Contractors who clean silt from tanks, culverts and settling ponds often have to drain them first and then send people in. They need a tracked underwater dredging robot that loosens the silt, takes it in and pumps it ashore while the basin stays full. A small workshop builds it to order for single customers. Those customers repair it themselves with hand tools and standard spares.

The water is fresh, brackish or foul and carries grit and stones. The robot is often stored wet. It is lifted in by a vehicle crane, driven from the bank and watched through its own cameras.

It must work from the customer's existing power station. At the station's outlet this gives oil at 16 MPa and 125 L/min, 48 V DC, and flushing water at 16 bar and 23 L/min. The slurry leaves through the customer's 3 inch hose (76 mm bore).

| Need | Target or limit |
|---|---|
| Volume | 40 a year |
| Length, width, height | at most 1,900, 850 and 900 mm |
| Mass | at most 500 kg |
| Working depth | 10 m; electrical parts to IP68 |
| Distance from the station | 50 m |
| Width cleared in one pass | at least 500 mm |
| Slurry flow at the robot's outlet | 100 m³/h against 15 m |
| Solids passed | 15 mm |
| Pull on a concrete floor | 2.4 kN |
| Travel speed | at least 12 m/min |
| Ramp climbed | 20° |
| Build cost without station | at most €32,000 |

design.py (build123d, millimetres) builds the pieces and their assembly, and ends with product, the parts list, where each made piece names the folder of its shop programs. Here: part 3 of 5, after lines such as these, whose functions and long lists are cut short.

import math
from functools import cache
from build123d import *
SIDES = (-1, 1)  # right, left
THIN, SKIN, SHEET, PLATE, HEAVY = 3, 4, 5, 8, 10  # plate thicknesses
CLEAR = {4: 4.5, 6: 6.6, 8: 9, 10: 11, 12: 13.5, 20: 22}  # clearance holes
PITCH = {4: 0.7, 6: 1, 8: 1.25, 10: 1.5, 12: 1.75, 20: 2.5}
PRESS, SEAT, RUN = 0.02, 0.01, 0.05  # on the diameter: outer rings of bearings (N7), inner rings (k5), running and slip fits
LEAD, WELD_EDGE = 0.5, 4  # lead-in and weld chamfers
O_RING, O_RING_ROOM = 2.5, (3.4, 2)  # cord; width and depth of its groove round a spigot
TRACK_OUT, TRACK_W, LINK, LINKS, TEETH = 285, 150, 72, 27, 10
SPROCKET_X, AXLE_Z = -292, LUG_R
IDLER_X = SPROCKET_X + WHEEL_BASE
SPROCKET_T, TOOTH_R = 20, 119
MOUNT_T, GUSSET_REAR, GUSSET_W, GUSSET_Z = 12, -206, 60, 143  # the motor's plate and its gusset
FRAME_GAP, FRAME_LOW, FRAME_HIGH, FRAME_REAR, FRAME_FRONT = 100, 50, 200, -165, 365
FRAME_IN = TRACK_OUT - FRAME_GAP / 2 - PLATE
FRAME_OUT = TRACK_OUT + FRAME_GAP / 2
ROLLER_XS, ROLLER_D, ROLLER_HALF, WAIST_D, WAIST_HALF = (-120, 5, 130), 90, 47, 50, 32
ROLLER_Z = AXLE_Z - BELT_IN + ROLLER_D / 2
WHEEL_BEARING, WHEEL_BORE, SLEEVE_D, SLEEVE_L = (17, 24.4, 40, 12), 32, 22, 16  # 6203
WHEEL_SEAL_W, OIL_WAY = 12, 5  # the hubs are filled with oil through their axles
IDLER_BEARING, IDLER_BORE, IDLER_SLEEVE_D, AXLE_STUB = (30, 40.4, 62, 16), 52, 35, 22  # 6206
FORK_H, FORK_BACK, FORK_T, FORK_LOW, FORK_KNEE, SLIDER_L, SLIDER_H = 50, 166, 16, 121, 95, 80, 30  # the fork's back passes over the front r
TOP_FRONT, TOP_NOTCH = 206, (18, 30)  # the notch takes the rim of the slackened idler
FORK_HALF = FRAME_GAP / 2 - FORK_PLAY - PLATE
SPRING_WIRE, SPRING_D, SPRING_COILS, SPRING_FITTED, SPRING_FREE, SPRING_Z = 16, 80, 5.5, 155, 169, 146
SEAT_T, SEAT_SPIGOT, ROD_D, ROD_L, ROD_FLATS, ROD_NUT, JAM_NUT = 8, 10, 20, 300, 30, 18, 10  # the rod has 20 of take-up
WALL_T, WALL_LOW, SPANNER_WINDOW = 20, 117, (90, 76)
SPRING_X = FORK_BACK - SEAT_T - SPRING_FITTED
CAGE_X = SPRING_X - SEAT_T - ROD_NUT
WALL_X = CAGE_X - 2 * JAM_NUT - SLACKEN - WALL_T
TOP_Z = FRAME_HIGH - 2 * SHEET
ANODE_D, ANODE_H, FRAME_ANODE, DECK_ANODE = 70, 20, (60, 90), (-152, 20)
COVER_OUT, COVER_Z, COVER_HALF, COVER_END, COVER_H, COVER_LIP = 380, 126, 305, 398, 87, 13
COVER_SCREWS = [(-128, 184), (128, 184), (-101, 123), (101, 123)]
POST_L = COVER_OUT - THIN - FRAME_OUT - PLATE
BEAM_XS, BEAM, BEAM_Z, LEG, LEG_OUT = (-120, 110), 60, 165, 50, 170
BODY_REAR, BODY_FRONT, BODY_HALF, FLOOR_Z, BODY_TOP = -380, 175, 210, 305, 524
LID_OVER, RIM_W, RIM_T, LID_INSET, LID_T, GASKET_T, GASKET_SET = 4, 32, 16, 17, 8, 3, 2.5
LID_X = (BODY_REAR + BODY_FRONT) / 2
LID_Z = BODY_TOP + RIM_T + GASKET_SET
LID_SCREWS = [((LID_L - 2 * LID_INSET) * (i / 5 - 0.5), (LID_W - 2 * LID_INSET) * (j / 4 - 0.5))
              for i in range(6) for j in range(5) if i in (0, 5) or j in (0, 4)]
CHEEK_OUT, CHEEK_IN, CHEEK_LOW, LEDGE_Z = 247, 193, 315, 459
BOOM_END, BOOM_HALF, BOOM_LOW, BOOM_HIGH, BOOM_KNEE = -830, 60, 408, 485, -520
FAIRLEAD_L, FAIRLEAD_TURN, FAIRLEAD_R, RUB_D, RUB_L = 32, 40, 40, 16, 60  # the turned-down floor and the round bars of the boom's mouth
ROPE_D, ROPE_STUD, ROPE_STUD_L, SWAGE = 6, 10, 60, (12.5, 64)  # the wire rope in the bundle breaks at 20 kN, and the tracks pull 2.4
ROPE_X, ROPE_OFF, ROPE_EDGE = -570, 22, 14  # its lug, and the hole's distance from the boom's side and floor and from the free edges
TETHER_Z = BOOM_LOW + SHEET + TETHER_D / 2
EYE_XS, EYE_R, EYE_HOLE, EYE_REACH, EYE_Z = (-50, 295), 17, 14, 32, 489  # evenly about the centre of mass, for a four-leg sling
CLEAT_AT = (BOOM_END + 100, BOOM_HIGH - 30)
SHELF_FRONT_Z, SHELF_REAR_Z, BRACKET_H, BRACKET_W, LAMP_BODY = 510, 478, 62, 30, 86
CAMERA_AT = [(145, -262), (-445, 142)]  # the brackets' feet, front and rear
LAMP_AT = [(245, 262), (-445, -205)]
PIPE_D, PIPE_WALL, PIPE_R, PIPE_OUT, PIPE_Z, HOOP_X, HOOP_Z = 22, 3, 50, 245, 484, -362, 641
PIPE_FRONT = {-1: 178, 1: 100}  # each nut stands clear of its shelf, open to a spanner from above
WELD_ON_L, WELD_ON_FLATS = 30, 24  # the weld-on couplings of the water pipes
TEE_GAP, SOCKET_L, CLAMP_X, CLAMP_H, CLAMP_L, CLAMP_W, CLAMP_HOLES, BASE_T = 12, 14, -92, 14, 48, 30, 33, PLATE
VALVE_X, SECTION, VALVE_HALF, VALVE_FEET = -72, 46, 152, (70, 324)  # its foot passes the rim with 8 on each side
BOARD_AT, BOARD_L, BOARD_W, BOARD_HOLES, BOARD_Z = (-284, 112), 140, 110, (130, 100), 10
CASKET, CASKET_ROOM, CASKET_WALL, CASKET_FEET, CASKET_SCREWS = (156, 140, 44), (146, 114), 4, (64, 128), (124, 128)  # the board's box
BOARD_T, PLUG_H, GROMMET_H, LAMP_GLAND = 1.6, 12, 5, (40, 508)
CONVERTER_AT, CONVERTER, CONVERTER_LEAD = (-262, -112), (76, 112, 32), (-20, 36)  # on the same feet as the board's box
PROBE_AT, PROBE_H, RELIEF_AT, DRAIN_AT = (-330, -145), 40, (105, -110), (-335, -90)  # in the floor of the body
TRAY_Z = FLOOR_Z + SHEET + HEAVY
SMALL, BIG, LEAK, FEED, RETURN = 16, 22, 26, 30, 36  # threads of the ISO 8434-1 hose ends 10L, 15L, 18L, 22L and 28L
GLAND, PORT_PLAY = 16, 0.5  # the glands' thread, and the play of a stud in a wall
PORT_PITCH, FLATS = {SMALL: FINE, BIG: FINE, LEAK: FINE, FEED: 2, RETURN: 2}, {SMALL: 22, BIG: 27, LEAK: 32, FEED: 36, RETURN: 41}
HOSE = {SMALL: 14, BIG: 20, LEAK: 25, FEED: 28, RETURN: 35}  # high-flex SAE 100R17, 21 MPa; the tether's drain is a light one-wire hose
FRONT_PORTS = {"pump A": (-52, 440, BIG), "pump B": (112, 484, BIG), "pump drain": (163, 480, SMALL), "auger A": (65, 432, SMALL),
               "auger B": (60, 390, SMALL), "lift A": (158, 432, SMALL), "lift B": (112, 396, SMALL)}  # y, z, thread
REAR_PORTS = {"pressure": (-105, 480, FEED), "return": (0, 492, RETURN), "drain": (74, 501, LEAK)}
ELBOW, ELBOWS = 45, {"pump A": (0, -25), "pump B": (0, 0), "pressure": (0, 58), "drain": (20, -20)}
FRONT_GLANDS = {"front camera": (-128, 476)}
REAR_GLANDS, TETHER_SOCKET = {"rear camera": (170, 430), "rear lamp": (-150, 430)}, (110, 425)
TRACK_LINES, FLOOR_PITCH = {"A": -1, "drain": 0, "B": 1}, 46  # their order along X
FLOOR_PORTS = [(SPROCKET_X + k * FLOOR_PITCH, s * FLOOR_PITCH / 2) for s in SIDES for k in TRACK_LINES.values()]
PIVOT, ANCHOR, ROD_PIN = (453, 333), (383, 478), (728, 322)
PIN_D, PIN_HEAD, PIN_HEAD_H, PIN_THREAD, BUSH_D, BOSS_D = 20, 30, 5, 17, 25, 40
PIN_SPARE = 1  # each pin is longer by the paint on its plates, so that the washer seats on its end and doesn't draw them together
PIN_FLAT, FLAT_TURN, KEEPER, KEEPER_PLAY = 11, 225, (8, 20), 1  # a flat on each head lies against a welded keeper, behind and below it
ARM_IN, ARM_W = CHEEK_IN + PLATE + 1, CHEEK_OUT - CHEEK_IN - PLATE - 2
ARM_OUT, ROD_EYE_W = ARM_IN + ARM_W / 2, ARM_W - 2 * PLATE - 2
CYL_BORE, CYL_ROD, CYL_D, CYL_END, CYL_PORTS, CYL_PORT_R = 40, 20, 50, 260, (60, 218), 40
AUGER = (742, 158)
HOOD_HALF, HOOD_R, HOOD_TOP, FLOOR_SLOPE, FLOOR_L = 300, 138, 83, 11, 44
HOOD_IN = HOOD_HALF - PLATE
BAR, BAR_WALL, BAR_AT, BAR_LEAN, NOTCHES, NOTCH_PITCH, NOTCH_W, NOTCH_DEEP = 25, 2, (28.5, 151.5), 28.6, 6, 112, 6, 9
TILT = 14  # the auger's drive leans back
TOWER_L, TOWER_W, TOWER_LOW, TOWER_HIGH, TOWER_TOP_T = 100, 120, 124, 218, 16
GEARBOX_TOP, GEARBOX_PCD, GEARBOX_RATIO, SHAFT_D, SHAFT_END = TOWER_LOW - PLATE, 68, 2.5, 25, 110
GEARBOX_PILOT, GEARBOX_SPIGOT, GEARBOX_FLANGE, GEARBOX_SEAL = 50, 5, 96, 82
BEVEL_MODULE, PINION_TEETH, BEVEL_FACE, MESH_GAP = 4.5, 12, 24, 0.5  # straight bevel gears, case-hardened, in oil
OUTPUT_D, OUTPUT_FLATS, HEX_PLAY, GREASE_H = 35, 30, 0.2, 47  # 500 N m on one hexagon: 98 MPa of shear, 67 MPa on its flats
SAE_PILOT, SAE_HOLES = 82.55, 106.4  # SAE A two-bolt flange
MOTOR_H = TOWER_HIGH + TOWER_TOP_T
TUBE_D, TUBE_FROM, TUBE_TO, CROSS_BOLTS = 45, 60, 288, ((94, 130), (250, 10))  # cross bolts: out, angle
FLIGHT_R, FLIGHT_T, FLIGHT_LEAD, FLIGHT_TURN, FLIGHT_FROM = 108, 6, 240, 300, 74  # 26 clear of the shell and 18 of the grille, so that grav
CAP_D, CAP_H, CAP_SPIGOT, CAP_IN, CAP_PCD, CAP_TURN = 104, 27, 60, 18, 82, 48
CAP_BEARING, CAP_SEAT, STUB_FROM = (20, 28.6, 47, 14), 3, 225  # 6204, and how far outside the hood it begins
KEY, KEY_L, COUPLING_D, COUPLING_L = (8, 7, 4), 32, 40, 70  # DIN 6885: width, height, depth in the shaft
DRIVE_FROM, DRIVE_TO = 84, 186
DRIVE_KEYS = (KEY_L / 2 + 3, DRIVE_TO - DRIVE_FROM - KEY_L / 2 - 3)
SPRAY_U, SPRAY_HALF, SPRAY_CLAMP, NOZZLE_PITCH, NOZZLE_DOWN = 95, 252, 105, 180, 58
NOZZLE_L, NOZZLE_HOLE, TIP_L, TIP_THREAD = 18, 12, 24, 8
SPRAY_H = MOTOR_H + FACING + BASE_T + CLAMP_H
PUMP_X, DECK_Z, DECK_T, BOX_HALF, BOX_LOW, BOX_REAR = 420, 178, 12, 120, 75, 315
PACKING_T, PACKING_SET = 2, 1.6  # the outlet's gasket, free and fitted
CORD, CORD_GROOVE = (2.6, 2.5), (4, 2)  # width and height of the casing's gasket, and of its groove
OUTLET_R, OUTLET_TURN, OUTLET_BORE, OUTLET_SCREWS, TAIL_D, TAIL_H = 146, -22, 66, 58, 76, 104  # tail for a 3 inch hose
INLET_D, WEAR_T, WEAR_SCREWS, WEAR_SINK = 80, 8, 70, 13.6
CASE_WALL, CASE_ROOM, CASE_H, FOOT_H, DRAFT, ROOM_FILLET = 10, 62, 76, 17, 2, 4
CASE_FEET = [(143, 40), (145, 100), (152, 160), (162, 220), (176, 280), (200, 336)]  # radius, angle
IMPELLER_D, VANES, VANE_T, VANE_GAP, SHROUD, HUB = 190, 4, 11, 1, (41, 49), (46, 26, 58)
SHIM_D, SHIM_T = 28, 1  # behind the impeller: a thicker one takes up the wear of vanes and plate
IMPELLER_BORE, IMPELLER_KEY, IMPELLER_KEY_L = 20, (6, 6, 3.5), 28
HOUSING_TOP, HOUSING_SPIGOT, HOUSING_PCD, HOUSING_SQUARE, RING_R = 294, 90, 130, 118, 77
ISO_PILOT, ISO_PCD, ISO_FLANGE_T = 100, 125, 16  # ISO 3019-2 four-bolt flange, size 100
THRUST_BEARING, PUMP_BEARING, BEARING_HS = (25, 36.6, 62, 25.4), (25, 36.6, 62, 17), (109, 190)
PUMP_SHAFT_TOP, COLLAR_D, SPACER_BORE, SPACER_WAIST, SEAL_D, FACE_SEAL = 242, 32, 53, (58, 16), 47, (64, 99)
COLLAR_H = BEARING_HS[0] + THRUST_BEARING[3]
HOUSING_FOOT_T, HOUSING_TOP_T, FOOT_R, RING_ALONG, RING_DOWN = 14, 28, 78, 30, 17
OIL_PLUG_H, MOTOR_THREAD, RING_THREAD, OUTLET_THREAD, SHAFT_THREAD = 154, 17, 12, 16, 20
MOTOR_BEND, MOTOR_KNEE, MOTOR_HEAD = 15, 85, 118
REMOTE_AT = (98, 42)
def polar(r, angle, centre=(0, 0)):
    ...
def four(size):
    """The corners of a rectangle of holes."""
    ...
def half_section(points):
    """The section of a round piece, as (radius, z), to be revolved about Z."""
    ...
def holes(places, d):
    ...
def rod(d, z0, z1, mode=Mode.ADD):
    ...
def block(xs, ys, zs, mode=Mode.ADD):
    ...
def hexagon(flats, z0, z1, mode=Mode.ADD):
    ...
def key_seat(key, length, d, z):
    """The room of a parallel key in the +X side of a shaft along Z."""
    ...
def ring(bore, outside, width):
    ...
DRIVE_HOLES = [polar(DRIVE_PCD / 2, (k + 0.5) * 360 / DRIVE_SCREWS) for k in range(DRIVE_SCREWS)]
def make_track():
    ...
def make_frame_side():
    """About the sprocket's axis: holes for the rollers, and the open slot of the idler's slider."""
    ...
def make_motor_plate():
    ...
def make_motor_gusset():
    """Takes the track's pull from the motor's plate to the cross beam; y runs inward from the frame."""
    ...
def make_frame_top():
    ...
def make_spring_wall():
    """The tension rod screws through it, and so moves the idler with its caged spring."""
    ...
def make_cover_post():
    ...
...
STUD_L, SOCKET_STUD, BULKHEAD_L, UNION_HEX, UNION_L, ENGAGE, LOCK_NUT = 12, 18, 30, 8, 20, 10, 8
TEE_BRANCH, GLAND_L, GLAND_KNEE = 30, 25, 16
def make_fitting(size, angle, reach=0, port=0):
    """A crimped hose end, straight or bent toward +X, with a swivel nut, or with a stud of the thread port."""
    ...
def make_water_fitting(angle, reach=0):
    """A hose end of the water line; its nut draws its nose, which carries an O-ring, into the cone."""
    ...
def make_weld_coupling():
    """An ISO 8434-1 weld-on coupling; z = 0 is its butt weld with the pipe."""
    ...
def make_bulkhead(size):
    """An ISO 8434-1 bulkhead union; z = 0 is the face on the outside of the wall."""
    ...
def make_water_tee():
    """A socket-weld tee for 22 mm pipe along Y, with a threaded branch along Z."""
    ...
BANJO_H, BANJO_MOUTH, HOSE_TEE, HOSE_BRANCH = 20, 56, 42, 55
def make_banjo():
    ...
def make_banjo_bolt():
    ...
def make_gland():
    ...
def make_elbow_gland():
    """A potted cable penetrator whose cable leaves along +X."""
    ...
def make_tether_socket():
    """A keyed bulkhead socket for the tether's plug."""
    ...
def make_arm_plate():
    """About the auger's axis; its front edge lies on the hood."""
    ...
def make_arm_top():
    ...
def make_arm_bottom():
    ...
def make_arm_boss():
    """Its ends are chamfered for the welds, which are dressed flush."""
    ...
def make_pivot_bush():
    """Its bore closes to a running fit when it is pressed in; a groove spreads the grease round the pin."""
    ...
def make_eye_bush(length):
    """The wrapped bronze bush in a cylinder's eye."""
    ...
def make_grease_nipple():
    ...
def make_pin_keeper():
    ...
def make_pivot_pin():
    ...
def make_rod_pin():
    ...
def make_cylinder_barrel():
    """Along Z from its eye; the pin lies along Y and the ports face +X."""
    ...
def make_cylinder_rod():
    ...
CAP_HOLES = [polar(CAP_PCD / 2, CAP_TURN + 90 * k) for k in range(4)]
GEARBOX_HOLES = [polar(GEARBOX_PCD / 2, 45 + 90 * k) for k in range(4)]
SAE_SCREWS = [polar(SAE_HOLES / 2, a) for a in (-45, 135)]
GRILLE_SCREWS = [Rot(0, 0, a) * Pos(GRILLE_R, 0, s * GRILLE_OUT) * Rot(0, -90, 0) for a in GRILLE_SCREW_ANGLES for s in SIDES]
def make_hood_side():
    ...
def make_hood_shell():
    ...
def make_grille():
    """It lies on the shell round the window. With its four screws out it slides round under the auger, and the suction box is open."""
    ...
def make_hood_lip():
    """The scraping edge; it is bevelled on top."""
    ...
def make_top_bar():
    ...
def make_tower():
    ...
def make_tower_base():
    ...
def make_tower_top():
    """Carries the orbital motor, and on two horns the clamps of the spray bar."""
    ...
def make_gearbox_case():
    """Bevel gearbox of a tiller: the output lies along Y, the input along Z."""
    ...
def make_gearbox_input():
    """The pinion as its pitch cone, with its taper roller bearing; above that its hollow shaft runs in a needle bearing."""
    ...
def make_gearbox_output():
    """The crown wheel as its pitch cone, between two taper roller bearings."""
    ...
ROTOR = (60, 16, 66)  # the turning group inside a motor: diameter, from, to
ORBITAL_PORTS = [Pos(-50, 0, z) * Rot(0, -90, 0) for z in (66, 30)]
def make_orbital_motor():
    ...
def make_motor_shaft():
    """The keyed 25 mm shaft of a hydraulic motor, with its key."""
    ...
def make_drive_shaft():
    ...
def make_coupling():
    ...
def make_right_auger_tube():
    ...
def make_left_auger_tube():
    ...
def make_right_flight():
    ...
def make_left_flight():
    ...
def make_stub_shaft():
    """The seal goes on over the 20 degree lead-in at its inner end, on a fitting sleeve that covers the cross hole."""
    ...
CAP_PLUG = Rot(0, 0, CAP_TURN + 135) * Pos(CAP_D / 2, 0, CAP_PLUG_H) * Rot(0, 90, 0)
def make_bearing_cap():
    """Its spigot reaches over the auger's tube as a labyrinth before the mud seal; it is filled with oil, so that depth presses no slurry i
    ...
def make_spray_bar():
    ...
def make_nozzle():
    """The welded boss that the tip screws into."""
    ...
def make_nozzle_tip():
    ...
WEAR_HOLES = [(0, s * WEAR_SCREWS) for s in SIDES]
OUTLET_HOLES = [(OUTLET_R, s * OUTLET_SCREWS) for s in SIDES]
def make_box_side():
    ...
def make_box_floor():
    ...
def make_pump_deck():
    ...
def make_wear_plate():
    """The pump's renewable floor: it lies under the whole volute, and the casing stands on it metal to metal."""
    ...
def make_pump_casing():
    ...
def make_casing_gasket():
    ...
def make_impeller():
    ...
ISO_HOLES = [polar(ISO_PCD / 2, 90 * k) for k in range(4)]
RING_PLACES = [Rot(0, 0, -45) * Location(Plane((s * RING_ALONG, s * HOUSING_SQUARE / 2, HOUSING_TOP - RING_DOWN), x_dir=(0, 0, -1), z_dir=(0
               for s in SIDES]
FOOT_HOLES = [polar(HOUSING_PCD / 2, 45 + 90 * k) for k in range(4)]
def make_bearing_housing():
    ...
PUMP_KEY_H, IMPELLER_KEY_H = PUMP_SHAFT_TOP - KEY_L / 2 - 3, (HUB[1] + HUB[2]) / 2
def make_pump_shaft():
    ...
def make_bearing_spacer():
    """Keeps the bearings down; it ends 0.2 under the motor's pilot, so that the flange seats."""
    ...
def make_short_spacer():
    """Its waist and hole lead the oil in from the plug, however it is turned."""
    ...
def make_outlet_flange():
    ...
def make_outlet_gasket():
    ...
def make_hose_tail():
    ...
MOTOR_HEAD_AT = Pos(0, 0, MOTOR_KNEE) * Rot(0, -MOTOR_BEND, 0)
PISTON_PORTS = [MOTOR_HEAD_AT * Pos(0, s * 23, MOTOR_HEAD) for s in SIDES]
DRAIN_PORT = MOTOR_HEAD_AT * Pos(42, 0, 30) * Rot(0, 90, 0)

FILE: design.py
def make_piston_motor():
    """Bent-axis motor; z = 0 is its flange."""
    with BuildPart() as motor:
        revolve(half_section([(0, -8), (ISO_PILOT / 2, -8), (ISO_PILOT / 2, 0), (42, 0), (42, MOTOR_KNEE - 14), (38, MOTOR_KNEE + 8), (0, MOTOR_KNEE + 8)]),
                Axis.Z)
        with BuildSketch():
            RectangleRounded(HOUSING_SQUARE, HOUSING_SQUARE, 15)
            holes([polar(ISO_PCD / 2, 45 + 90 * k) for k in range(4)], CLEAR[10])
        extrude(amount=ISO_FLANGE_T)
        with Locations(MOTOR_HEAD_AT):
            rod(76, -14, MOTOR_HEAD - 34)
            block((-30, 42), (-16, 16), (14, MOTOR_HEAD - 34))
            block((-16, 16), (-40, 40), (40, MOTOR_HEAD - 42))  # the cast pads on its sides
        with BuildSketch(Plane(MOTOR_HEAD_AT).offset(MOTOR_HEAD)):
            RectangleRounded(74, 84, 14)
        extrude(amount=-36)
        with Locations(MOTOR_HEAD_AT):
            with Locations((0, 0, 30)):
                add(ring(74, 77, 2), mode=Mode.SUBTRACT)  # the seam between its two housings
            with Locations(*four((18, 88)), *four((78, 22))):
                rod(12, MOTOR_HEAD - 26, MOTOR_HEAD, Mode.SUBTRACT)  # the flutes between the ribs of its port cover
            with Locations(*four((52, 62))):
                rod(12, MOTOR_HEAD, MOTOR_HEAD + 7)  # the screws of its port cover
                hexagon(6, MOTOR_HEAD + 3, MOTOR_HEAD + 7, Mode.SUBTRACT)
        with Locations(*PISTON_PORTS):
            rod(BIG, -STUD_L - 2, 0, Mode.SUBTRACT)
        with Locations(DRAIN_PORT):
            rod(SMALL, -STUD_L - 2, 0, Mode.SUBTRACT)
        rod(SHAFT_D + RUN, -8, 20, Mode.SUBTRACT)
        rod(ROTOR[0] + 0.2, ROTOR[1] - RUN, ROTOR[2] + RUN, Mode.SUBTRACT)
    return motor.part


RISER_MOUTH = Pos(-178, 62, 24) * Rot(-90, 0, 0)


def make_drain_riser():
    """An elbow, a check valve and a hose end, sold as one; it rises along -X."""
    with BuildPart() as riser:
        rod(SMALL, -STUD_L, 0)
        hexagon(21, 0, 33)
        with BuildLine():
            path = FilletPolyline((0, 0, 24), (-178, 0, 24), (-178, 36, 24), radius=18)
        with BuildSketch(Plane(path @ 0, z_dir=path % 0)):
            Circle(6)
        sweep()
        with Locations(Pos(0, 0, 24) * Rot(0, -90, 0)):
            hexagon(19, 22, 40)
            hexagon(24, 46, 132)
            hexagon(21, 136, 152)
        with Locations(RISER_MOUTH):
            rod(HOSE[SMALL] + 6, -30, 0)
            rod(HOSE[SMALL], -22, 0, Mode.SUBTRACT)
    return riser.part


@cache
def make_oil_plug():
    with BuildPart() as plug:
        rod(10, -8, 0)
        hexagon(5, -4, 0, Mode.SUBTRACT)
    return plug.part


@cache
def make_lifting_point():
    """A swivel point with its link, which hangs along +X; the two lift the 35 kg pump off its deck."""
    with BuildPart() as point:
        rod(8, -10, 0)
        hexagon(17, 0, 15)
        with BuildLine(Plane.XY.offset(9)):
            path = FilletPolyline((0, -15), (82, -15), (82, 15), (0, 15), radius=14, close=True)
        with BuildSketch(Plane(path @ 0, z_dir=path % 0)):
            Circle(3.5)
        sweep()
    return point.part


# ---------------------------------------------------------------- standard parts

@cache
def cap_screw(d, length):
    head, socket = {4: (7, 3), 6: (10, 5), 8: (13, 6), 10: (16, 8), 12: (18, 10)}[d]
    with BuildPart() as screw:
        revolve(half_section([(0, -length), (d / 2 - 0.6, -length), (d / 2, 0.6 - length), (d / 2, 0), (head / 2, 0), (head / 2, 0.9 * d),
                              (head / 2 - 0.1 * d, d), (0, d)]), Axis.Z)
        hexagon(socket, 0.45 * d, d, Mode.SUBTRACT)
    return screw.part


@cache
def button_screw(d, length):
    r, high = 0.875 * d, 0.55 * d
    with BuildPart() as screw:
        with BuildSketch(Plane.XZ):
            with BuildLine():
                Polyline((0.35 * d, high), (0, high), (0, -length), (d / 2, -length), (d / 2, 0), (r, 0), (r, 0.15 * high))
                RadiusArc((r, 0.15 * high), (0.35 * d, high), -r)
            make_face()
        revolve(axis=Axis.Z)
        hexagon(0.6 * d, 0.4 * high, high, Mode.SUBTRACT)
    return screw.part


@cache
def sunk_screw(d, length):
    with BuildPart() as screw:
        revolve(half_section([(0, -length), (d / 2, -length), (d / 2, -0.62 * d), (1.12 * d, 0), (0, 0)]), Axis.Z)
        hexagon(d / 2 + 1, -0.42 * d, 0, Mode.SUBTRACT)
    return screw.part


@cache
def hex_bolt(d, length):
    flats, high = {10: (16, 6.4), 20: (30, 12.5)}[d]
    with BuildPart() as bolt:
        hexagon(flats, 0, high)
        rod(d, -length, 0)
    return bolt.part


@cache
def stud(d, length):
    with BuildPart() as part:
        rod(d, -length, 0)
    return part.part


@cache
def nut(d, flats, high):
    with BuildPart() as part:
        hexagon(flats, 0, high)
        rod(d, 0, high, Mode.SUBTRACT)
    return part.part


@cache
def lock_nut(d):
    flats, high, top = {8: (13, 6.8, 9.2), 10: (16, 8.4, 11.4)}[d]
    with BuildPart() as part:
        add(nut(d, flats, high))
        revolve(half_section([(d / 2, high), (0.47 * flats, high), (0.4 * flats, top), (d / 2, top)]), Axis.Z)
    return part.part


@cache
def o_ring(bore, cord):
    with BuildPart() as part:
        Torus((bore + cord) / 2, cord / 2)
    return part.part

def inner_ring(bearing):
    return ring(bearing[0], bearing[1], bearing[3])


def outer_ring(bearing):
    return ring(bearing[1] + 0.5, bearing[2], bearing[3])


# ---------------------------------------------------------------- places

X, Y, Z = Vector(1, 0, 0), Vector(0, 1, 0), Vector(0, 0, 1)
OVER = Rot(180, 0, 0)


def along(point, way, across=None):
    """A place whose Z runs that way."""
    way = Vector(way)
    across = Vector(across) if across is not None else Y if abs(way.Y) < 0.9 else X
    return Location(Plane(point, x_dir=across - way.normalized() * across.dot(way.normalized()), z_dir=way))


def outward(s, xz, out):
    return along((xz[0], s * out, xz[1]), Y * s, X)


def beside(s, xz, out, t):
    """An upright plate, drawn in X and Z, whose inner face lies so far out on the side s."""
    return along((xz[0], out + t if s > 0 else -out, xz[1]), -Y, X)


def across(x, z):
    """A plate across the robot, drawn in Y and Z, with its rear face at x."""
    return along((x, 0, z), X, Y)


def at(place, *points, z=0):
    return [place * Pos(x, y, z) for x, y in points]


DRIVES = [outward(s, (SPROCKET_X, AXLE_Z), FRAME_IN + PLATE) for s in SIDES]
ROLLERS = [outward(s, (x, ROLLER_Z), TRACK_OUT) for s in SIDES for x in ROLLER_XS]
IDLERS = [outward(s, (IDLER_X, AXLE_Z), TRACK_OUT) for s in SIDES]
ROLLER_ENDS = [wheel * turn * Pos(0, 0, FRAME_GAP / 2) for wheel in ROLLERS for turn in (Location(), OVER)]
IDLER_ENDS = [wheel * turn * Pos(0, 0, FORK_HALF) for wheel in IDLERS for turn in (Location(), OVER)]
TENSION = [along((0, s * TRACK_OUT, SPRING_Z), X, Y) for s in SIDES]
COVER_POSTS = [outward(s, xz, FRAME_OUT + PLATE) for s in SIDES for xz in COVER_SCREWS]

UNIONS = {**{f"{side} track {name}": (along((*FLOOR_PORTS[3 * i + k], FLOOR_Z), -Z, Y), SMALL)
             for i, side in enumerate(("right", "left")) for k, name in enumerate(TRACK_LINES)},
          **{name: (along((BODY_FRONT, y, z), X, Z), size) for name, (y, z, size) in FRONT_PORTS.items()},
          **{name: (along((BODY_REAR, y, z), -X, Z), size) for name, (y, z, size) in REAR_PORTS.items()}}
LINES = {size: [name for name in UNIONS if UNIONS[name][1] == size] for size in HOSE}
PLAIN_ENDS = [name for name in LINES[SMALL] if name not in ELBOWS]


def union_nut(name):
    return UNIONS[name][0] * OVER * Pos(0, 0, SHEET if "track" in name else PLATE)


def inner_end(name):
    return UNIONS[name][0] * OVER * Pos(0, 0, BULKHEAD_L - ENGAGE)


def outer_end(name):
    lean = ELBOWS[name][1] if name in ELBOWS else 0
    return UNIONS[name][0] * Pos(0, 0, UNION_L - ENGAGE) * Rot(0, 0, lean if name in REAR_PORTS else -lean)


SUPPLY = along((BODY_REAR, *TETHER_SOCKET), -X, Z)
RELIEF = along((*RELIEF_AT, FLOOR_Z), -Z, Y)
ROPE_LUG = along((ROPE_X, SHEET - BOOM_HALF + ROPE_OFF, BOOM_LOW + SHEET + ROPE_OFF), X, Y)
ROPE_TERMINAL = ROPE_LUG * Pos(0, 0, (PLATE - ROPE_STUD_L) / 2)
EYES = [*[Location(Plane((EYE_XS[0], s * (BODY_HALF + EYE_REACH), BODY_TOP + RIM_T - WELD_EDGE - EYE_R), Y * s, X * s)) for s in SIDES],
        *[along((EYE_XS[1], s * (CHEEK_IN - HEAVY / 2), EYE_Z), Y, Z) for s in SIDES]]
FRONT_GLAND = along((BODY_FRONT, *FRONT_GLANDS["front camera"]), X, -Z)
GLANDS = {"front lamp": outward(1, LAMP_GLAND, BODY_HALF), **{name: along((BODY_REAR, *yz), -X, Z) for name, yz in REAR_GLANDS.items()}}
BOARD_BOX = Pos(*BOARD_AT, TRAY_Z)
BOARD = BOARD_BOX * Pos(0, 0, BOARD_Z)
POWER = Pos(*CONVERTER_AT, TRAY_Z)
BRACKETS = [Pos(*xy, z) for xy, z in zip(CAMERA_AT + LAMP_AT, (SHELF_FRONT_Z, SHELF_REAR_Z) * 2)]
OPTICS = [foot * along((0, 0, BRACKET_H), X * way, Z * -way) for foot, way in zip(BRACKETS, (1, -1, 1, -1))]
HOOP = Pos(HOOP_X, 0, HOOP_Z)
WATER_TEE = HOOP * along((0, 0, 0), (-1, 0, 0.2), Z)
PIPE_ENDS = [*[along((PIPE_FRONT[s] - ENGAGE, s * PIPE_OUT, PIPE_Z), X, Z) for s in SIDES], WATER_TEE * Pos(0, 0, TEE_BRANCH - ENGAGE)]
REMOTE = Pos(*REMOTE_AT, LID_Z + LID_T)

HOOD = Pos(AUGER[0], 0, AUGER[1])
TOWER = HOOD * Rot(0, -TILT, 0)
ORBITAL = TOWER * Pos(0, 0, MOTOR_H)
ORBITAL_ELBOWS = [ORBITAL * port * Rot(0, 0, 80) for port in ORBITAL_PORTS]
AUGERS = [outward(s, AUGER, 0) for s in SIDES]
CROSS_PLACES = [half * Pos(0, 0, out) * Rot(0, 0, s * angle) * Rot(0, 90, 0) for s, half in zip(SIDES, AUGERS) for out, angle in CROSS_BOLTS]
CAPS = [half * Pos(0, 0, HOOD_HALF) * Rot(0, 0, (90 - 2 * CAP_TURN) * (s > 0)) for s, half in zip(SIDES, AUGERS)]
SHELL = beside(-1, AUGER, 0, 0)
LIP = HOOD * Rot(0, FLOOR_SLOPE, 0) * Pos(FLOOR_L, 0, -HOOD_R)
SPRAY = TOWER * Pos(SPRAY_U, 0, SPRAY_H)
SPRAY_BAR = SPRAY * Rot(0, NOZZLE_DOWN + TILT, 0) * Rot(-90, 0, 0)
SPRAY_ELBOWS = [SPRAY * along((0, s * (SPRAY_HALF - ENGAGE), 0), Y * s, (lean, 0, 1)) for s, lean in zip(SIDES, (-0.35, -0.12))]
WELD_COUPLINGS = [*[along((PIPE_FRONT[s] - WELD_ON_L, s * PIPE_OUT, PIPE_Z), X, Y) for s in SIDES],
                  *[SPRAY * along((0, s * (SPRAY_HALF - WELD_ON_L), 0), Y * s) for s in SIDES]]
CLAMPS = [Pos(CLAMP_X, s * PIPE_OUT, PIPE_Z) * Rot(0, 0, 90) for s in SIDES] + [SPRAY * Pos(0, s * SPRAY_CLAMP, 0) for s in SIDES]
CYL_WAY = Vector(ROD_PIN[0] - ANCHOR[0], 0, ROD_PIN[1] - ANCHOR[1]).normalized()
CYLINDERS = [along((ANCHOR[0], s * ARM_OUT, ANCHOR[1]), CYL_WAY, Z) for s in SIDES]
# From the rod's way toward the robot's left. The right cylinder's hoses pass behind the pump's outlet and not over it
BANJO_TURNS = [(45, 135), (-40, -150)]
BANJOS = [cylinder * along((CYL_PORT_R, 0, z), X, Z) * Rot(0, 0, turn) for cylinder, turns in zip(CYLINDERS, BANJO_TURNS) for z, turn in zip(CYL_PORTS, turns)]
HOSE_TEES = [along((508, 30, 372), (0, 0, -1), (-0.4, -1, 0)), along((530, 26, 521), (-0.5, -1, 0), Z)]
PIVOT_PINS = [outward(s, xz, CHEEK_OUT + PLATE + PIN_SPARE / 2) * Rot(0, 0, -s * FLAT_TURN) for s in SIDES for xz in (PIVOT, ANCHOR)]
ROD_PINS = [outward(s, ROD_PIN, ARM_IN + ARM_W + PIN_SPARE / 2) * Rot(0, 0, -s * FLAT_TURN) for s in SIDES]
DECK = Pos(PUMP_X, 0, DECK_Z)
ANODES = [*[place for s in SIDES for place in (outward(s, FRAME_ANODE, FRAME_IN) * OVER, outward(s, FRAME_ANODE, FRAME_OUT + PLATE))],
          DECK * Pos(*DECK_ANODE, -DECK_T) * OVER]
PUMP = DECK * Pos(0, 0, WEAR_T)
CASING, HOUSING, PISTON_MOTOR = PUMP * Rot(0, 0, OUTLET_TURN), PUMP * Rot(0, 0, 45), PUMP * Pos(0, 0, HOUSING_TOP)
OUTLET = CASING * Pos(OUTLET_R, 0, CASE_H + PACKING_SET)
OIL_PLUGS = [HOUSING * Pos(-42, 0, OIL_PLUG_H) * Rot(0, -90, 0), TOWER * along((0, TOWER_W / 2 + 3, TOWER_LOW + GREASE_H), Y),
             along((*DRAIN_AT, FLOOR_Z - 3), -Z), *[cap * CAP_PLUG for cap in CAPS]]
PISTON_ELBOWS = [PISTON_MOTOR * port * Rot(0, 0, turn) for port, turn in zip(PISTON_PORTS, (45, 230))]
WASHED = [place * Pos(0, 0, -grip - PIN_SPARE) * OVER for pins, grip in ((PIVOT_PINS, CHEEK_OUT + PLATE - CHEEK_IN), (ROD_PINS, ARM_W))
          for place in pins] + [PUMP * Pos(0, 0, HUB[1]) * OVER]
COUPLINGS = [TOWER * Pos(0, 0, DRIVE_TO - COUPLING_L / 2), PUMP * Pos(0, 0, PUMP_SHAFT_TOP + 3 - COUPLING_L / 2)]


@cache
def make_key(key, length):
    with BuildPart() as part:
        add(key_seat(key, length, 2 * key[2], 0))
    return part.part


if __name__ == "__main__":
    assembly = Compound(children=[
        *[beside(s, (SPROCKET_X, AXLE_Z), out, PLATE) * make_frame_side() for s in SIDES for out in (FRAME_IN, FRAME_OUT)],  # Frame side
        *[beside(s, (SPROCKET_X, AXLE_Z), FRAME_IN + PLATE - MOUNT_T, MOUNT_T) * make_motor_plate() for s in SIDES],  # Motor plate
        *[along((FRAME_REAR, s * FRAME_IN, GUSSET_Z + HEAVY / 2), Z * -s, X) * make_motor_gusset() for s in SIDES],  # Motor gusset
        *[Pos((TOP_FRONT + FRAME_REAR) / 2, s * TRACK_OUT, TOP_Z) * make_frame_top() for s in SIDES],  # Frame top
        *[line * Pos(0, 0, WALL_X) * make_spring_wall() for line in TENSION],  # Spring wall
        *[place * make_cover_post() for place in COVER_POSTS],  # Cover post
        *[along((x, -FRAME_IN, BEAM_Z), Y) * make_cross_beam() for x in BEAM_XS],  # Cross beam
        *[Pos(x, s * LEG_OUT, BEAM_Z + BEAM / 2) * make_body_leg() for x in BEAM_XS for s in SIDES],  # Body leg
        *[place * make_travel_motor() for place in DRIVES],  # Travel motor
        *[place * make_travel_hub() for place in DRIVES],  # Travel hub
        *[place * OVER * cap_screw(10, 25) for drive in DRIVES for place in at(drive, *DRIVE_HOLES, z=-MOUNT_T)],  # Drive screw
        *[place * Pos(0, 0, 40) * make_sprocket() for place in DRIVES],  # Sprocket
        *[place * cap_screw(10, 35) for drive in DRIVES for place in at(drive, *DRIVE_HOLES, z=40 + SPROCKET_T)],  # Sprocket screw
        *[place * make_roller() for place in ROLLERS],  # Roller
        *[place * make_roller_axle() for place in ROLLERS],  # Roller axle
        *[place * make_idler() for place in IDLERS],  # Idler
        *[place * make_idler_axle() for place in IDLERS],  # Idler axle
        *[end * Pos(0, 0, -SLEEVE_L - WHEEL_BEARING[3]) * inner_ring(WHEEL_BEARING) for end in ROLLER_ENDS],  # Wheel bearing inner
        *[end * Pos(0, 0, -SLEEVE_L - WHEEL_BEARING[3]) * outer_ring(WHEEL_BEARING) for end in ROLLER_ENDS],  # Wheel bearing outer
        *[end * Pos(0, 0, -SLEEVE_L) * make_seal_sleeve() for end in ROLLER_ENDS],  # Seal sleeve
        *[end * Pos(0, 0, 0.5 - SLEEVE_L) * ring(SLEEVE_D, WHEEL_BEARING[2], WHEEL_SEAL_W) for end in ROLLER_ENDS],  # Wheel seal
        *[end * Pos(0, 0, PLATE) * cap_screw(10, 25) for end in ROLLER_ENDS],  # Roller screw
        *[end * Pos(0, 0, -SLEEVE_L - IDLER_BEARING[3]) * inner_ring(IDLER_BEARING) for end in IDLER_ENDS],  # Idler bearing inner
        *[end * Pos(0, 0, -SLEEVE_L - IDLER_BEARING[3]) * outer_ring(IDLER_BEARING) for end in IDLER_ENDS],  # Idler bearing outer
        *[end * Pos(0, 0, -SLEEVE_L) * make_idler_sleeve() for end in IDLER_ENDS],  # Idler sleeve
        *[end * Pos(0, 0, 0.5 - SLEEVE_L) * ring(IDLER_SLEEVE_D, IDLER_BEARING[2], WHEEL_SEAL_W) for end in IDLER_ENDS],  # Idler seal
        *[end * Pos(0, 0, 2 * PLATE) * cap_screw(10, 25) for end in IDLER_ENDS],  # Idler screw
        *[beside(s, (IDLER_X, AXLE_Z), TRACK_OUT + out, PLATE) * make_fork_leg() for s in SIDES for out in (FORK_HALF, -FORK_HALF - PLATE)],  # Fork leg
        *[end * Pos(0, 0, PLATE) * make_slider() for end in IDLER_ENDS],  # Slider
        *[line * Pos(0, 0, FORK_BACK) * make_fork_back() for line in TENSION],  # Fork back
        *[line * Pos(0, 0, FORK_BACK + FORK_T) * hex_bolt(ROD_D, ROD_L) for line in TENSION],  # Tension rod
        *[line * Pos(0, 0, x) * nut(ROD_D, ROD_FLATS, JAM_NUT) for line in TENSION for x in (CAGE_X - JAM_NUT, WALL_X + WALL_T)],  # Jam nut
        *[line * Pos(0, 0, CAGE_X) * nut(ROD_D, ROD_FLATS, ROD_NUT) for line in TENSION],  # Tension nut
        *[line * Pos(0, 0, SPRING_X) * make_recoil_spring() for line in TENSION],  # Recoil spring
        *[line * end * make_spring_seat() for line in TENSION for end in (Pos(0, 0, FORK_BACK) * OVER, Pos(0, 0, SPRING_X - SEAT_T))],  # Spring seat
        *[line * Pos(0, 0, SPRING_X + SEAT_SPIGOT) * make_stop_tube() for line in TENSION],  # Stop tube
        *[place * make_anode() for place in ANODES],  # Anode
        *[Pos(SPROCKET_X, s * TRACK_OUT, AXLE_Z) * make_track() for s in SIDES],  # Track
        *[along((0, s * COVER_OUT, COVER_Z), Y * s, X * -s) * make_track_plate() for s in SIDES],  # Track plate
        *[place * Pos(0, 0, POST_L + THIN) * button_screw(10, 16) for place in COVER_POSTS],  # Track plate screw

        Pos(LID_X, 0, FLOOR_Z) * make_tub(),  # Tub-1
        across(BODY_FRONT - PLATE, FLOOR_Z) * make_front_wall(),  # Front wall-1
        across(BODY_REAR, FLOOR_Z) * make_rear_wall(),  # Rear wall-1
        Pos(LID_X, 0, BODY_TOP) * make_rim(),  # Rim-1
        Pos(LID_X, 0, BODY_TOP + RIM_T) * make_lid_gasket(),  # Lid gasket-1
        Pos(LID_X, 0, LID_Z) * make_lid(),  # Lid-1
        *[Pos(LID_X + x, y, LID_Z + LID_T) * button_screw(6, 18) for x, y in LID_SCREWS],  # Lid screw
        *[beside(s, PIVOT, CHEEK_OUT, PLATE) * make_side_plate() for s in SIDES],  # Side plate
        *[beside(s, PIVOT, CHEEK_IN, PLATE) * make_inner_cheek() for s in SIDES],  # Inner cheek
        Pos(0, 0, LEDGE_Z) * make_right_fender(),  # Right fender-1
        Pos(0, 0, LEDGE_Z) * make_left_fender(),  # Left fender-1
        Pos(0, 0, LEDGE_Z) * make_right_nose(),  # Right nose-1
        Pos(0, 0, LEDGE_Z) * make_left_nose(),  # Left nose-1
        Pos(0, 0, LEDGE_Z) * make_right_tail(),  # Right tail-1
        Pos(0, 0, LEDGE_Z) * make_left_tail(),  # Left tail-1
        *[beside(s, (BODY_REAR, BOOM_HIGH), BOOM_HALF - SHEET, SHEET) * make_boom_side() for s in SIDES],  # Boom side
        Pos(BODY_REAR, 0, BOOM_LOW) * make_boom_floor(),  # Boom floor-1
        *[Pos(BOOM_END + RUB_D / 2, s * (BOOM_HALF - SHEET - RUB_D / 2), TETHER_Z - RUB_L / 2) * make_rubbing_bar() for s in SIDES],  # Rubbing bar
        ROPE_LUG * make_rope_lug(),  # Rope lug-1
        ROPE_TERMINAL * make_rope_terminal(),  # Rope terminal-1
        *[ROPE_LUG * face * nut(ROPE_STUD, 16, 8.4) for face in (OVER, Pos(0, 0, PLATE))],  # Grip nut
        *[place * make_lifting_eye() for place in EYES],  # Lifting eye
        Pos(BOOM_END + 40, 0, BOOM_HIGH) * make_boom_roof(),  # Boom roof-1
        *[outward(s, CLEAT_AT, BOOM_HALF) * make_boom_cleat() for s in SIDES],  # Boom cleat
        Pos(*CAMERA_AT[0], SHELF_FRONT_Z - PLATE) * make_camera_shelf(),  # Camera shelf-1
        Pos(*LAMP_AT[0], SHELF_FRONT_Z - PLATE) * make_lamp_shelf(),  # Lamp shelf-1
        *[Pos(*xy, SHELF_REAR_Z - PLATE) * make_rear_shelf() for xy in (CAMERA_AT[1], LAMP_AT[1])],  # Rear shelf
        *[place * make_lamp_bracket() for place in BRACKETS],  # Lamp bracket
        *[place * button_screw(6, 10) for foot in BRACKETS for place in at(foot, (0, -22), (0, 22), z=THIN)],  # Bracket screw
        *[foot * along((0, s * (LAMP_BODY / 2 + THIN), BRACKET_H), Y * s) * button_screw(6, 12) for foot in BRACKETS for s in SIDES],  # Trunnion screw
        *[place * make_camera() for place in OPTICS[:2]],  # Camera
        *[place * make_camera_window() for place in OPTICS[:2]],  # Camera window
        *[place * make_lamp() for place in OPTICS[2:]],  # Lamp
        *[place * make_lamp_window() for place in OPTICS[2:]],  # Lamp window
        HOOP * make_right_pipe(),  # Right pipe-1
        HOOP * make_left_pipe(),  # Left pipe-1
        WATER_TEE * make_water_tee(),  # Water tee-1
        *[place * make_weld_coupling() for place in WELD_COUPLINGS],  # Weld coupling
        *[place * make_water_fitting(0) for place in PIPE_ENDS],  # Pipe hose end
        *[place * Pos(0, 0, -CLAMP_H - BASE_T) * make_clamp_base() for place in CLAMPS],  # Clamp base
        *[place * turn * make_clamp_half() for place in CLAMPS for turn in (OVER, Location())],  # Clamp half
        *[place * Pos(s * CLAMP_HOLES / 2, 0, CLAMP_H) * button_screw(6, 35) for place in CLAMPS for s in SIDES],  # Clamp screw
        *[Pos(VALVE_X + i * VALVE_FEET[0] / 2, 0, TRAY_Z - HEAVY) * make_valve_rail() for i in (-1, 1)],  # Valve rail
        Pos(VALVE_X, 0, TRAY_Z) * make_valve_bank(),  # Valve bank-1
        *[Pos(x, y, TRAY_Z + 12) * cap_screw(8, 20) for x, y in VALVE_SCREWS],  # Valve screw
        *[unit * Pos(i * CASKET_FEET[0] / 2, 0, -HEAVY) * make_board_rail() for unit in (BOARD_BOX, POWER) for i in (-1, 1)],  # Board rail
        BOARD_BOX * make_board_box(),  # Board box-1
        BOARD_BOX * Pos(0, 0, CASKET[2]) * make_board_box_lid(),  # Board box lid-1
        *[place * cap_screw(4, 12) for size, z in ((CASKET_FEET, 0), (CASKET_SCREWS, CASKET[2])) for place in at(BOARD_BOX, *four(size), z=z + CASKET_WALL)],  # Box screw
        POWER * make_converter(),  # Converter-1
        *[place * cap_screw(4, 12) for place in at(POWER, *four(CASKET_FEET), z=CASKET_WALL)],  # Box screw
        BOARD * make_driver_board(),  # Driver board-1
        Pos(*PROBE_AT, FLOOR_Z + SHEET) * make_leak_probe(),  # Leak probe-1
        *[place * cap_screw(4, 8) for place in at(BOARD, *four(BOARD_HOLES), z=BOARD_T)],  # Board screw
        *[UNIONS[name][0] * make_bulkhead(SMALL) for name in LINES[SMALL]],  # Bulkhead
        *[UNIONS[name][0] * make_bulkhead(BIG) for name in LINES[BIG]],  # Pump bulkhead
        UNIONS["pressure"][0] * make_bulkhead(FEED),  # Supply bulkhead-1
        UNIONS["drain"][0] * make_bulkhead(LEAK),  # Drain bulkhead-1
        UNIONS["return"][0] * make_bulkhead(RETURN),  # Return bulkhead-1
        *[place * nut(SMALL, 24, LOCK_NUT) for place in (*map(union_nut, LINES[SMALL]), SUPPLY * OVER * Pos(0, 0, PLATE))],  # Bulkhead nut
        *[union_nut(name) * nut(BIG, 30, LOCK_NUT) for name in LINES[BIG]],  # Big bulkhead nut
        union_nut("drain") * nut(LEAK, 36, LOCK_NUT),  # Drain nut-1
        union_nut("pressure") * nut(FEED, 41, LOCK_NUT),  # Supply nut-1
        *[place * nut(RETURN, 46, LOCK_NUT) for place in (union_nut("return"), RELIEF * OVER * Pos(0, 0, SHEET))],  # Return nut
        *[place * make_fitting(SMALL, 0) for place in (*map(inner_end, LINES[SMALL]), *map(outer_end, PLAIN_ENDS))],  # Hose end
        *[inner_end(name) * make_fitting(BIG, 0) for name in LINES[BIG]],  # Pump hose end
        *[outer_end(name) * make_fitting(BIG, ELBOW) for name in LINES[BIG]],  # Pump hose elbow
        inner_end("pressure") * make_fitting(FEED, 0),  # Supply hose end-1
        outer_end("pressure") * make_fitting(FEED, ELBOW),  # Supply hose elbow-1
        *[end("return") * make_fitting(RETURN, 0) for end in (inner_end, outer_end)],  # Return hose end
        inner_end("drain") * make_fitting(LEAK, 0),  # Drain hose end-1
        outer_end("drain") * make_fitting(LEAK, ELBOW, ELBOWS["drain"][0]),  # Drain hose elbow-1
        RELIEF * make_relief_valve(),  # Relief valve-1
        FRONT_GLAND * make_elbow_gland(),  # Elbow gland-1
        *[place * make_gland() for place in GLANDS.values()],  # Gland
        GLANDS["front lamp"] * OVER * Pos(0, 0, SHEET) * nut(GLAND, FLATS[GLAND], 5),  # Gland nut-1
        SUPPLY * make_tether_socket(),  # Tether socket-1
        REMOTE * make_remote(),  # Remote-1
        REMOTE * make_remote_keys(),  # Remote keys-1
        REMOTE * along((0, -135, 17), -Y) * make_remote_stop(),  # Remote stop-1
        REMOTE * along((38, 112, 17), X) * make_remote_switch(),  # Remote switch-1

        *[beside(s, AUGER, HOOD_IN, PLATE) * make_hood_side() for s in SIDES],  # Hood side
        SHELL * make_hood_shell(),  # Hood shell-1
        SHELL * make_grille(),  # Grille-1
        *[SHELL * place * Pos(0, 0, -0.14) * sunk_screw(8, 25) for place in GRILLE_SCREWS],  # Grille screw
        *[SHELL * place * OVER * Pos(0, 0, PLATE + SKIN) * lock_nut(8) for place in GRILLE_SCREWS],  # Grille nut
        LIP * make_hood_lip(),  # Hood lip-1
        HOOD * Pos(BAR_AT[0], 0, BAR_AT[1]) * Rot(0, -BAR_LEAN, 0) * Rot(0, 0, -90) * make_top_bar(),  # Top bar-1
        *[beside(s, AUGER, out, PLATE) * make_arm_plate() for s in SIDES for out in (ARM_IN, ARM_IN + ARM_W - PLATE)],  # Arm plate
        *[beside(s, AUGER, ARM_IN + PLATE, ARM_W - 2 * PLATE) * make_arm_top() for s in SIDES],  # Arm top
        *[beside(s, AUGER, ARM_IN + PLATE, ARM_W - 2 * PLATE) * make_arm_bottom() for s in SIDES],  # Arm bottom
        *[outward(s, PIVOT, ARM_IN) * make_arm_boss() for s in SIDES],  # Arm boss
        *[outward(s, PIVOT, ARM_IN) * make_pivot_bush() for s in SIDES],  # Pivot bush
        *[place * make_pivot_pin() for place in PIVOT_PINS],  # Pivot pin
        *[place * make_rod_pin() for place in ROD_PINS],  # Rod pin
        *[place * Pos(PIN_FLAT + KEEPER_PLAY + KEEPER[0] / 2, 0, -PIN_SPARE / 2) * make_pin_keeper() for place in PIVOT_PINS + ROD_PINS],  # Pin keeper
        *[place * Pos(0, 0, PIN_HEAD_H) * make_grease_nipple() for place in PIVOT_PINS + ROD_PINS],  # Grease nipple
        *[place * ring(8.4, 24, 2) for place in WASHED],  # End washer
        *[place * Pos(0, 0, 2) * cap_screw(8, 16) for place in WASHED],  # End screw
        *[place * make_cylinder_barrel() for place in CYLINDERS],  # Cylinder barrel
        *[place * make_cylinder_rod() for place in CYLINDERS],  # Cylinder rod
        *[outward(s, ANCHOR, ARM_OUT) * make_eye_bush(ARM_W) for s in SIDES],  # Barrel bush

        *[outward(s, ROD_PIN, ARM_OUT) * make_eye_bush(ROD_EYE_W) for s in SIDES],  # Rod bush
        *[place * make_banjo() for place in BANJOS],  # Banjo
        *[place * Pos(0, 0, BANJO_H) * make_banjo_bolt() for place in BANJOS],  # Banjo bolt
        TOWER * Pos(0, 0, TOWER_LOW) * make_tower(),  # Tower-1
        TOWER * Pos(0, 0, GEARBOX_TOP) * make_tower_base(),  # Tower base-1
        TOWER * Pos(0, 0, TOWER_HIGH) * make_tower_top(),  # Tower top-1
        TOWER * make_gearbox_case(),  # Gearbox case-1
        TOWER * make_gearbox_input(),  # Gearbox input-1
        TOWER * Pos(0, 0, GEARBOX_TOP - O_RING_ROOM[1] / 2) * o_ring(GEARBOX_SEAL, O_RING),  # Gearbox seal-1
        ORBITAL * Pos(0, 0, -O_RING_ROOM[1] / 2) * o_ring(SAE_PILOT, O_RING),  # Orbital seal-1
        AUGERS[1] * make_gearbox_output(),  # Gearbox output-1
        *[place * cap_screw(8, 20) for place in at(TOWER, *GEARBOX_HOLES, z=TOWER_LOW)],  # Gearbox screw
        TOWER * Pos(0, 0, DRIVE_FROM) * make_drive_shaft(),  # Drive shaft-1
        *[place * make_coupling() for place in COUPLINGS],  # Coupling
        *[place * Pos(-SHAFT_D / 2 - 6, 0, COUPLING_L / 4) * Rot(0, -90, 0) * stud(6, 6) for place in COUPLINGS],  # Coupling screw
        *[line * Pos(SHAFT_D / 2 - KEY[2], 0, h) * make_key(KEY, KEY_L) for line, h in (*[(TOWER, DRIVE_FROM + z) for z in DRIVE_KEYS], (PUMP, PUMP_KEY_H))],  # Key
        ORBITAL * make_orbital_motor(),  # Orbital motor-1
        ORBITAL * make_motor_shaft(),  # Orbital shaft-1
        *[place * cap_screw(12, 30) for place in at(ORBITAL, *SAE_SCREWS, z=14)],  # Orbital screw
        *[place * make_fitting(SMALL, 90, port=BIG) for place in ORBITAL_ELBOWS],  # Orbital elbow
        AUGERS[0] * Pos(0, 0, TUBE_FROM) * make_right_auger_tube(),  # Right auger tube-1
        AUGERS[1] * Pos(0, 0, TUBE_FROM) * make_left_auger_tube(),  # Left auger tube-1
        AUGERS[0] * Pos(0, 0, FLIGHT_FROM) * make_right_flight(),  # Right flight-1
        AUGERS[1] * Pos(0, 0, FLIGHT_FROM) * make_left_flight(),  # Left flight-1
        *[half * Pos(0, 0, STUB_FROM) * Rot(0, 0, s * CROSS_BOLTS[1][1]) * make_stub_shaft() for s, half in zip(SIDES, AUGERS)],  # Stub shaft
        *[place * Pos(0, 0, TUBE_D / 2) * cap_screw(10, 60) for place in CROSS_PLACES],  # Cross bolt
        *[place * OVER * Pos(0, 0, TUBE_D / 2) * lock_nut(10) for place in CROSS_PLACES],  # Cross nut
        *[place * make_bearing_cap() for place in CAPS],  # Bearing cap
        *[place * Pos(0, 0, CAP_SEAT) * inner_ring(CAP_BEARING) for place in CAPS],  # Auger bearing inner
        *[place * Pos(0, 0, CAP_SEAT) * outer_ring(CAP_BEARING) for place in CAPS],  # Auger bearing outer
        *[place * Pos(0, 0, CAP_SEAT - 1) * OVER * ring(SHAFT_D - 0.02, CAP_BEARING[2], WHEEL_SEAL_W) for place in CAPS],  # Auger seal
        *[place * button_screw(8, 35) for cap in CAPS for place in at(cap, *CAP_HOLES, z=CAP_H)],  # Cap screw
        SPRAY_BAR * make_spray_bar(),  # Spray bar-1
        *[SPRAY_BAR * Pos(PIPE_D / 2, 0, k * NOZZLE_PITCH) * Rot(0, 90, 0) * make_nozzle() for k in (-1, 0, 1)],  # Nozzle
        *[SPRAY_BAR * Pos(PIPE_D / 2 + NOZZLE_L, 0, k * NOZZLE_PITCH) * Rot(0, 90, 0) * make_nozzle_tip() for k in (-1, 0, 1)],  # Nozzle tip
        *[place * make_water_fitting(90, 28) for place in SPRAY_ELBOWS],  # Spray elbow

        *[beside(s, AUGER, BOX_HALF - SHEET, SHEET) * make_box_side() for s in SIDES],  # Box side
        SHELL * make_box_floor(),  # Box floor-1
        DECK * Pos(0, 0, -DECK_T) * make_pump_deck(),  # Pump deck-1
        CASING * Pos(0, 0, -WEAR_T) * make_wear_plate(),  # Wear plate-1
        *[place * sunk_screw(6, 20) for place in at(CASING, *WEAR_HOLES, z=-0.1)],  # Wear screw
        CASING * Pos(0, 0, CORD_GROOVE[1] - CORD[1]) * make_casing_gasket(),  # Casing gasket-1
        CASING * make_pump_casing(),  # Pump casing-1
        *[place * cap_screw(10, 35) for place in at(CASING, *[polar(*foot) for foot in CASE_FEET], z=FOOT_H)],  # Casing screw
        PUMP * make_impeller(),  # Impeller-1
        PUMP * make_pump_shaft(),  # Pump shaft-1
        PUMP * Pos(IMPELLER_BORE / 2 - IMPELLER_KEY[2], 0, IMPELLER_KEY_H) * make_key(IMPELLER_KEY, IMPELLER_KEY_L),  # Impeller key-1
        PUMP * Pos(0, 0, CASE_H - O_RING_ROOM[1] / 2) * o_ring(HOUSING_SPIGOT, O_RING),  # Housing seal-1
        HOUSING * make_bearing_housing(),  # Bearing housing-1
        *[place * cap_screw(10, 25) for place in at(HOUSING, *FOOT_HOLES, z=CASE_H + HOUSING_FOOT_T)],  # Housing screw
        *[place * make_oil_plug() for place in OIL_PLUGS],  # Oil plug
        PUMP * Pos(0, 0, BEARING_HS[0]) * inner_ring(THRUST_BEARING),  # Thrust bearing inner-1
        PUMP * Pos(0, 0, BEARING_HS[0]) * outer_ring(THRUST_BEARING),  # Thrust bearing outer-1
        PUMP * Pos(0, 0, BEARING_HS[1]) * inner_ring(PUMP_BEARING),  # Pump bearing inner-1
        PUMP * Pos(0, 0, BEARING_HS[1]) * outer_ring(PUMP_BEARING),  # Pump bearing outer-1
        PUMP * Pos(0, 0, BEARING_HS[1] + PUMP_BEARING[3]) * make_bearing_spacer(),  # Bearing spacer-1
        PUMP * Pos(0, 0, COLLAR_H) * make_short_spacer(),  # Short spacer-1
        PUMP * Pos(0, 0, HUB[2]) * ring(IMPELLER_BORE + 0.1, SHIM_D, SHIM_T),  # Impeller shim-1
        PUMP * Pos(0, 0, FACE_SEAL[0] + 1) * ring(34, SEAL_D + 3 * PRESS, FACE_SEAL[1] - FACE_SEAL[0] - 1),  # Face seal seat-1
        PUMP * Pos(0, 0, FACE_SEAL[0] + 1) * ring(SHAFT_D - 3 * PRESS, 33.8, FACE_SEAL[1] - FACE_SEAL[0] - 1),  # Face seal sleeve-1
        *[HOUSING * place * make_lifting_point() for place in RING_PLACES],  # Lifting point
        OUTLET * Pos(0, 0, -PACKING_SET) * make_outlet_gasket(),  # Outlet gasket-1
        OUTLET * make_outlet_flange(),  # Outlet flange-1
        OUTLET * make_hose_tail(),  # Hose tail-1
        *[place * cap_screw(10, 25) for place in at(CASING, *OUTLET_HOLES, z=CASE_H + PACKING_SET + HEAVY)],  # Outlet screw
        PISTON_MOTOR * Pos(0, 0, -O_RING_ROOM[1] / 2) * o_ring(ISO_PILOT, O_RING),  # Motor seal-1
        PISTON_MOTOR * make_piston_motor(),  # Piston motor-1
        PISTON_MOTOR * make_motor_shaft(),  # Piston shaft-1
        *[place * hex_bolt(10, 30) for place in at(HOUSING, *ISO_HOLES, z=HOUSING_TOP + ISO_FLANGE_T)],  # Motor screw
        PISTON_ELBOWS[0] * make_fitting(BIG, 90, port=BIG),  # Motor elbow-1
        PISTON_ELBOWS[1] * make_fitting(BIG, 45, port=BIG),  # Motor bend-1
        PISTON_MOTOR * DRAIN_PORT * make_drain_riser(),  # Drain riser-1
    ])

    # ------------------------------------------------------------ pieces

    GREEN, BLACK, BLUE, YELLOW = "#157a54 paint", "#1c1e20 paint", "#2a78d2 paint", "#c9c41c paint"
    STEEL, STRONG, STAINLESS = "mild steel S235", "structural steel S355", "stainless steel 304"
    BRIGHT, DARK = "stainless steel", "blackened stainless steel"
    pieces = {}

    def made(material, finish, *names):
        pieces.update({name: {"folder": name.lower().replace(" ", "_"), "material": material, "finish": finish} for name in names})

    def bought(name, what, finish, material=None, grams=None, threads=None):
        given = {"bought": what, "finish": finish, "material": material, "grams": grams, "threads": threads}
        pieces[name] = {word: value for word, value in given.items() if value}

    def thread(d, place, deep, male=False, pitch=None):
        """From the place's origin, along its -Z."""
        return {"male": male, "d": d, "pitch": pitch or PITCH[d], "from": place.position, "to": (place * Pos(0, 0, -deep)).position}

    def port_stud(size, length=STUD_L):
        return [thread(size, Location(), length, True, PORT_PITCH[size])]

    def port_nut(size, length=ENGAGE):
        return [thread(size, OVER, length, pitch=PORT_PITCH[size])]

    def port_name(size):
        return f"M{size} x {PORT_PITCH[size]}"

    # Open cut edges are broken 0.3 or tumbled; the short ends that neither cutter nor tumbler reaches are dressed by hand, with the welds.
    # Painted steel has 300 um of zinc-rich primer, epoxy and polyurethane; zinc anodes guard its bare threads and seats.
    made(STEEL, BLACK, "Frame side", "Frame top", "Spring wall", "Spring seat", "Cover post", "Cross beam", "Body leg", "Fork leg", "Fork back", "Slider",
         "Stop tube")
    made(STEEL, GREEN, "Front wall", "Rear wall", "Rim", "Side plate", "Inner cheek", "Right fender", "Left fender", "Right nose", "Left nose",
         "Right tail", "Left tail", "Boom side", "Boom floor", "Boom roof", "Boom cleat", "Camera shelf", "Lamp shelf", "Rear shelf",
         "Clamp base", "Valve rail", "Board rail", "Hood side", "Top bar", "Arm top", "Arm bottom", "Arm boss",
         "Tower", "Tower top", "Bearing cap", "Box side", "Box floor", "Pump deck", "Outlet flange", "Hose tail", "Rubbing bar", "Rope lug", "Pin keeper")
    made(STAINLESS, GREEN, "Right pipe", "Left pipe", "Spray bar", "Nozzle")
    made(STRONG, GREEN, "Lifting eye", "Arm plate")
    made(STRONG, BLACK, "Motor plate", "Motor gusset")
    made(STRONG, GREEN, "Track plate", "Tub", "Hood shell", "Hood lip", "Tower base", "Right auger tube", "Left auger tube", "Right flight", "Left flight")
    made(STRONG, "#94603a paint", "Lid")
    made("rubber NBR", "black rubber", "Lid gasket", "Casing gasket", "Outlet gasket")
    made("steel C45", BLACK, "Sprocket", "Roller")
    made("ductile iron", BLACK, "Idler")
    made("spring steel", BLACK, "Recoil spring")
    made(STAINLESS, BRIGHT, "Roller axle", "Idler axle", "Lamp bracket", "Bearing spacer", "Short spacer")
    made("stainless steel 420", BRIGHT, "Pump shaft", "Stub shaft", "Seal sleeve", "Idler sleeve")
    made("alloy steel 42CrMo4", "blackened steel", "Drive shaft", "Coupling")
    made("stainless steel 420", GREEN, "Pivot pin", "Rod pin")
    made("phosphor bronze", "bronze", "Pivot bush")
    made("wear steel 450 HB", GREEN, "Wear plate", "Grille")
    made("alloy steel 42CrMo4", GREEN, "Pump casing", "Impeller")
    made("cast iron", YELLOW, "Bearing housing")
    made("FR4", "green", "Driver board")

    # The screws are A4-80; all that have no lock nut are set with medium thread locker, which also seals the lid's threads and the ways in axles and pins.
    for name, what, finish in [
            ("Drive screw", "ISO4762 M10x25", BRIGHT), ("Sprocket screw", "ISO4762 M10x35", BRIGHT), ("Roller screw", "ISO4762 M10x25", BRIGHT),
            ("Idler screw", "ISO4762 M10x25", BRIGHT), ("Tension rod", f"ISO4017 M{ROD_D}x{ROD_L}", BRIGHT), ("Jam nut", f"ISO4035 M{ROD_D}", BRIGHT),
            ("Tension nut", f"ISO4032 M{ROD_D}", BRIGHT), ("Grip nut", f"ISO4032 M{ROPE_STUD}", BRIGHT), ("Box screw", "ISO4762 M4x12", BRIGHT),
            ("Track plate screw", "ISO7380 M10x16", DARK), ("Lid screw", "ISO7380 M6x18", DARK), ("Bracket screw", "ISO7380 M6x10", BRIGHT),
            ("Trunnion screw", "ISO7380 M6x12", BRIGHT), ("Clamp screw", "ISO7380 M6x35", GREEN), ("Valve screw", "ISO4762 M8x20", BRIGHT),
            ("Board screw", "ISO4762 M4x8", BRIGHT), ("End screw", "ISO4762 M8x16", BRIGHT), ("Gearbox screw", "ISO4762 M8x20", BRIGHT),
            ("Coupling screw", "ISO4026 M6x6", "blackened steel"), ("Orbital screw", "ISO4762 M12x30", GREEN), ("Cross bolt", "ISO4762 M10x60", GREEN),
            ("Cross nut", "ISO7040 M10", GREEN), ("Cap screw", "ISO7380 M8x35", GREEN), ("Wear screw", "ISO10642 M6x20", BRIGHT),
            ("Casing screw", "ISO4762 M10x35", GREEN), ("Housing screw", "ISO4762 M10x25", BRIGHT), ("Bulkhead nut", "ISO4035 M16x1.5", BRIGHT),
            ("Outlet screw", "ISO4762 M10x25", BRIGHT), ("Motor screw", "ISO4017 M10x30", BRIGHT),
            ("Grille screw", "ISO10642 M8x25", GREEN), ("Grille nut", "ISO7040 M8", GREEN),
            *[(f"{use} seal", f"ORING {bore}x{O_RING}", "black rubber")
              for use, bore in (("Motor", ISO_PILOT), ("Housing", HOUSING_SPIGOT), ("Gearbox", GEARBOX_SEAL), ("Orbital", SAE_PILOT))],
            *[(f"{use} bearing {part}", f"BEARING {number}", "steel") for use, number in (("Wheel", 6203), ("Auger", 6204)) for part in ("inner", "outer")]]:
        bought(name, what, finish)

    TRAVEL = "hydraulic travel motor 12.56 mL/rev with planetary gearbox 36.96:1, brake and counterbalance valve"
    CYLINDER = "hydraulic cylinder 40/20 x 110, double acting, 16 MPa, with bronze-bushed eyes"
    GEARBOX = f"right-angle bevel gearbox 2.5:1, 500 N m, two output shafts, case-hardened gears of module {BEVEL_MODULE}"
    ORBITAL_MOTOR = "orbital hydraulic motor 160 mL/rev, SAE A flange"
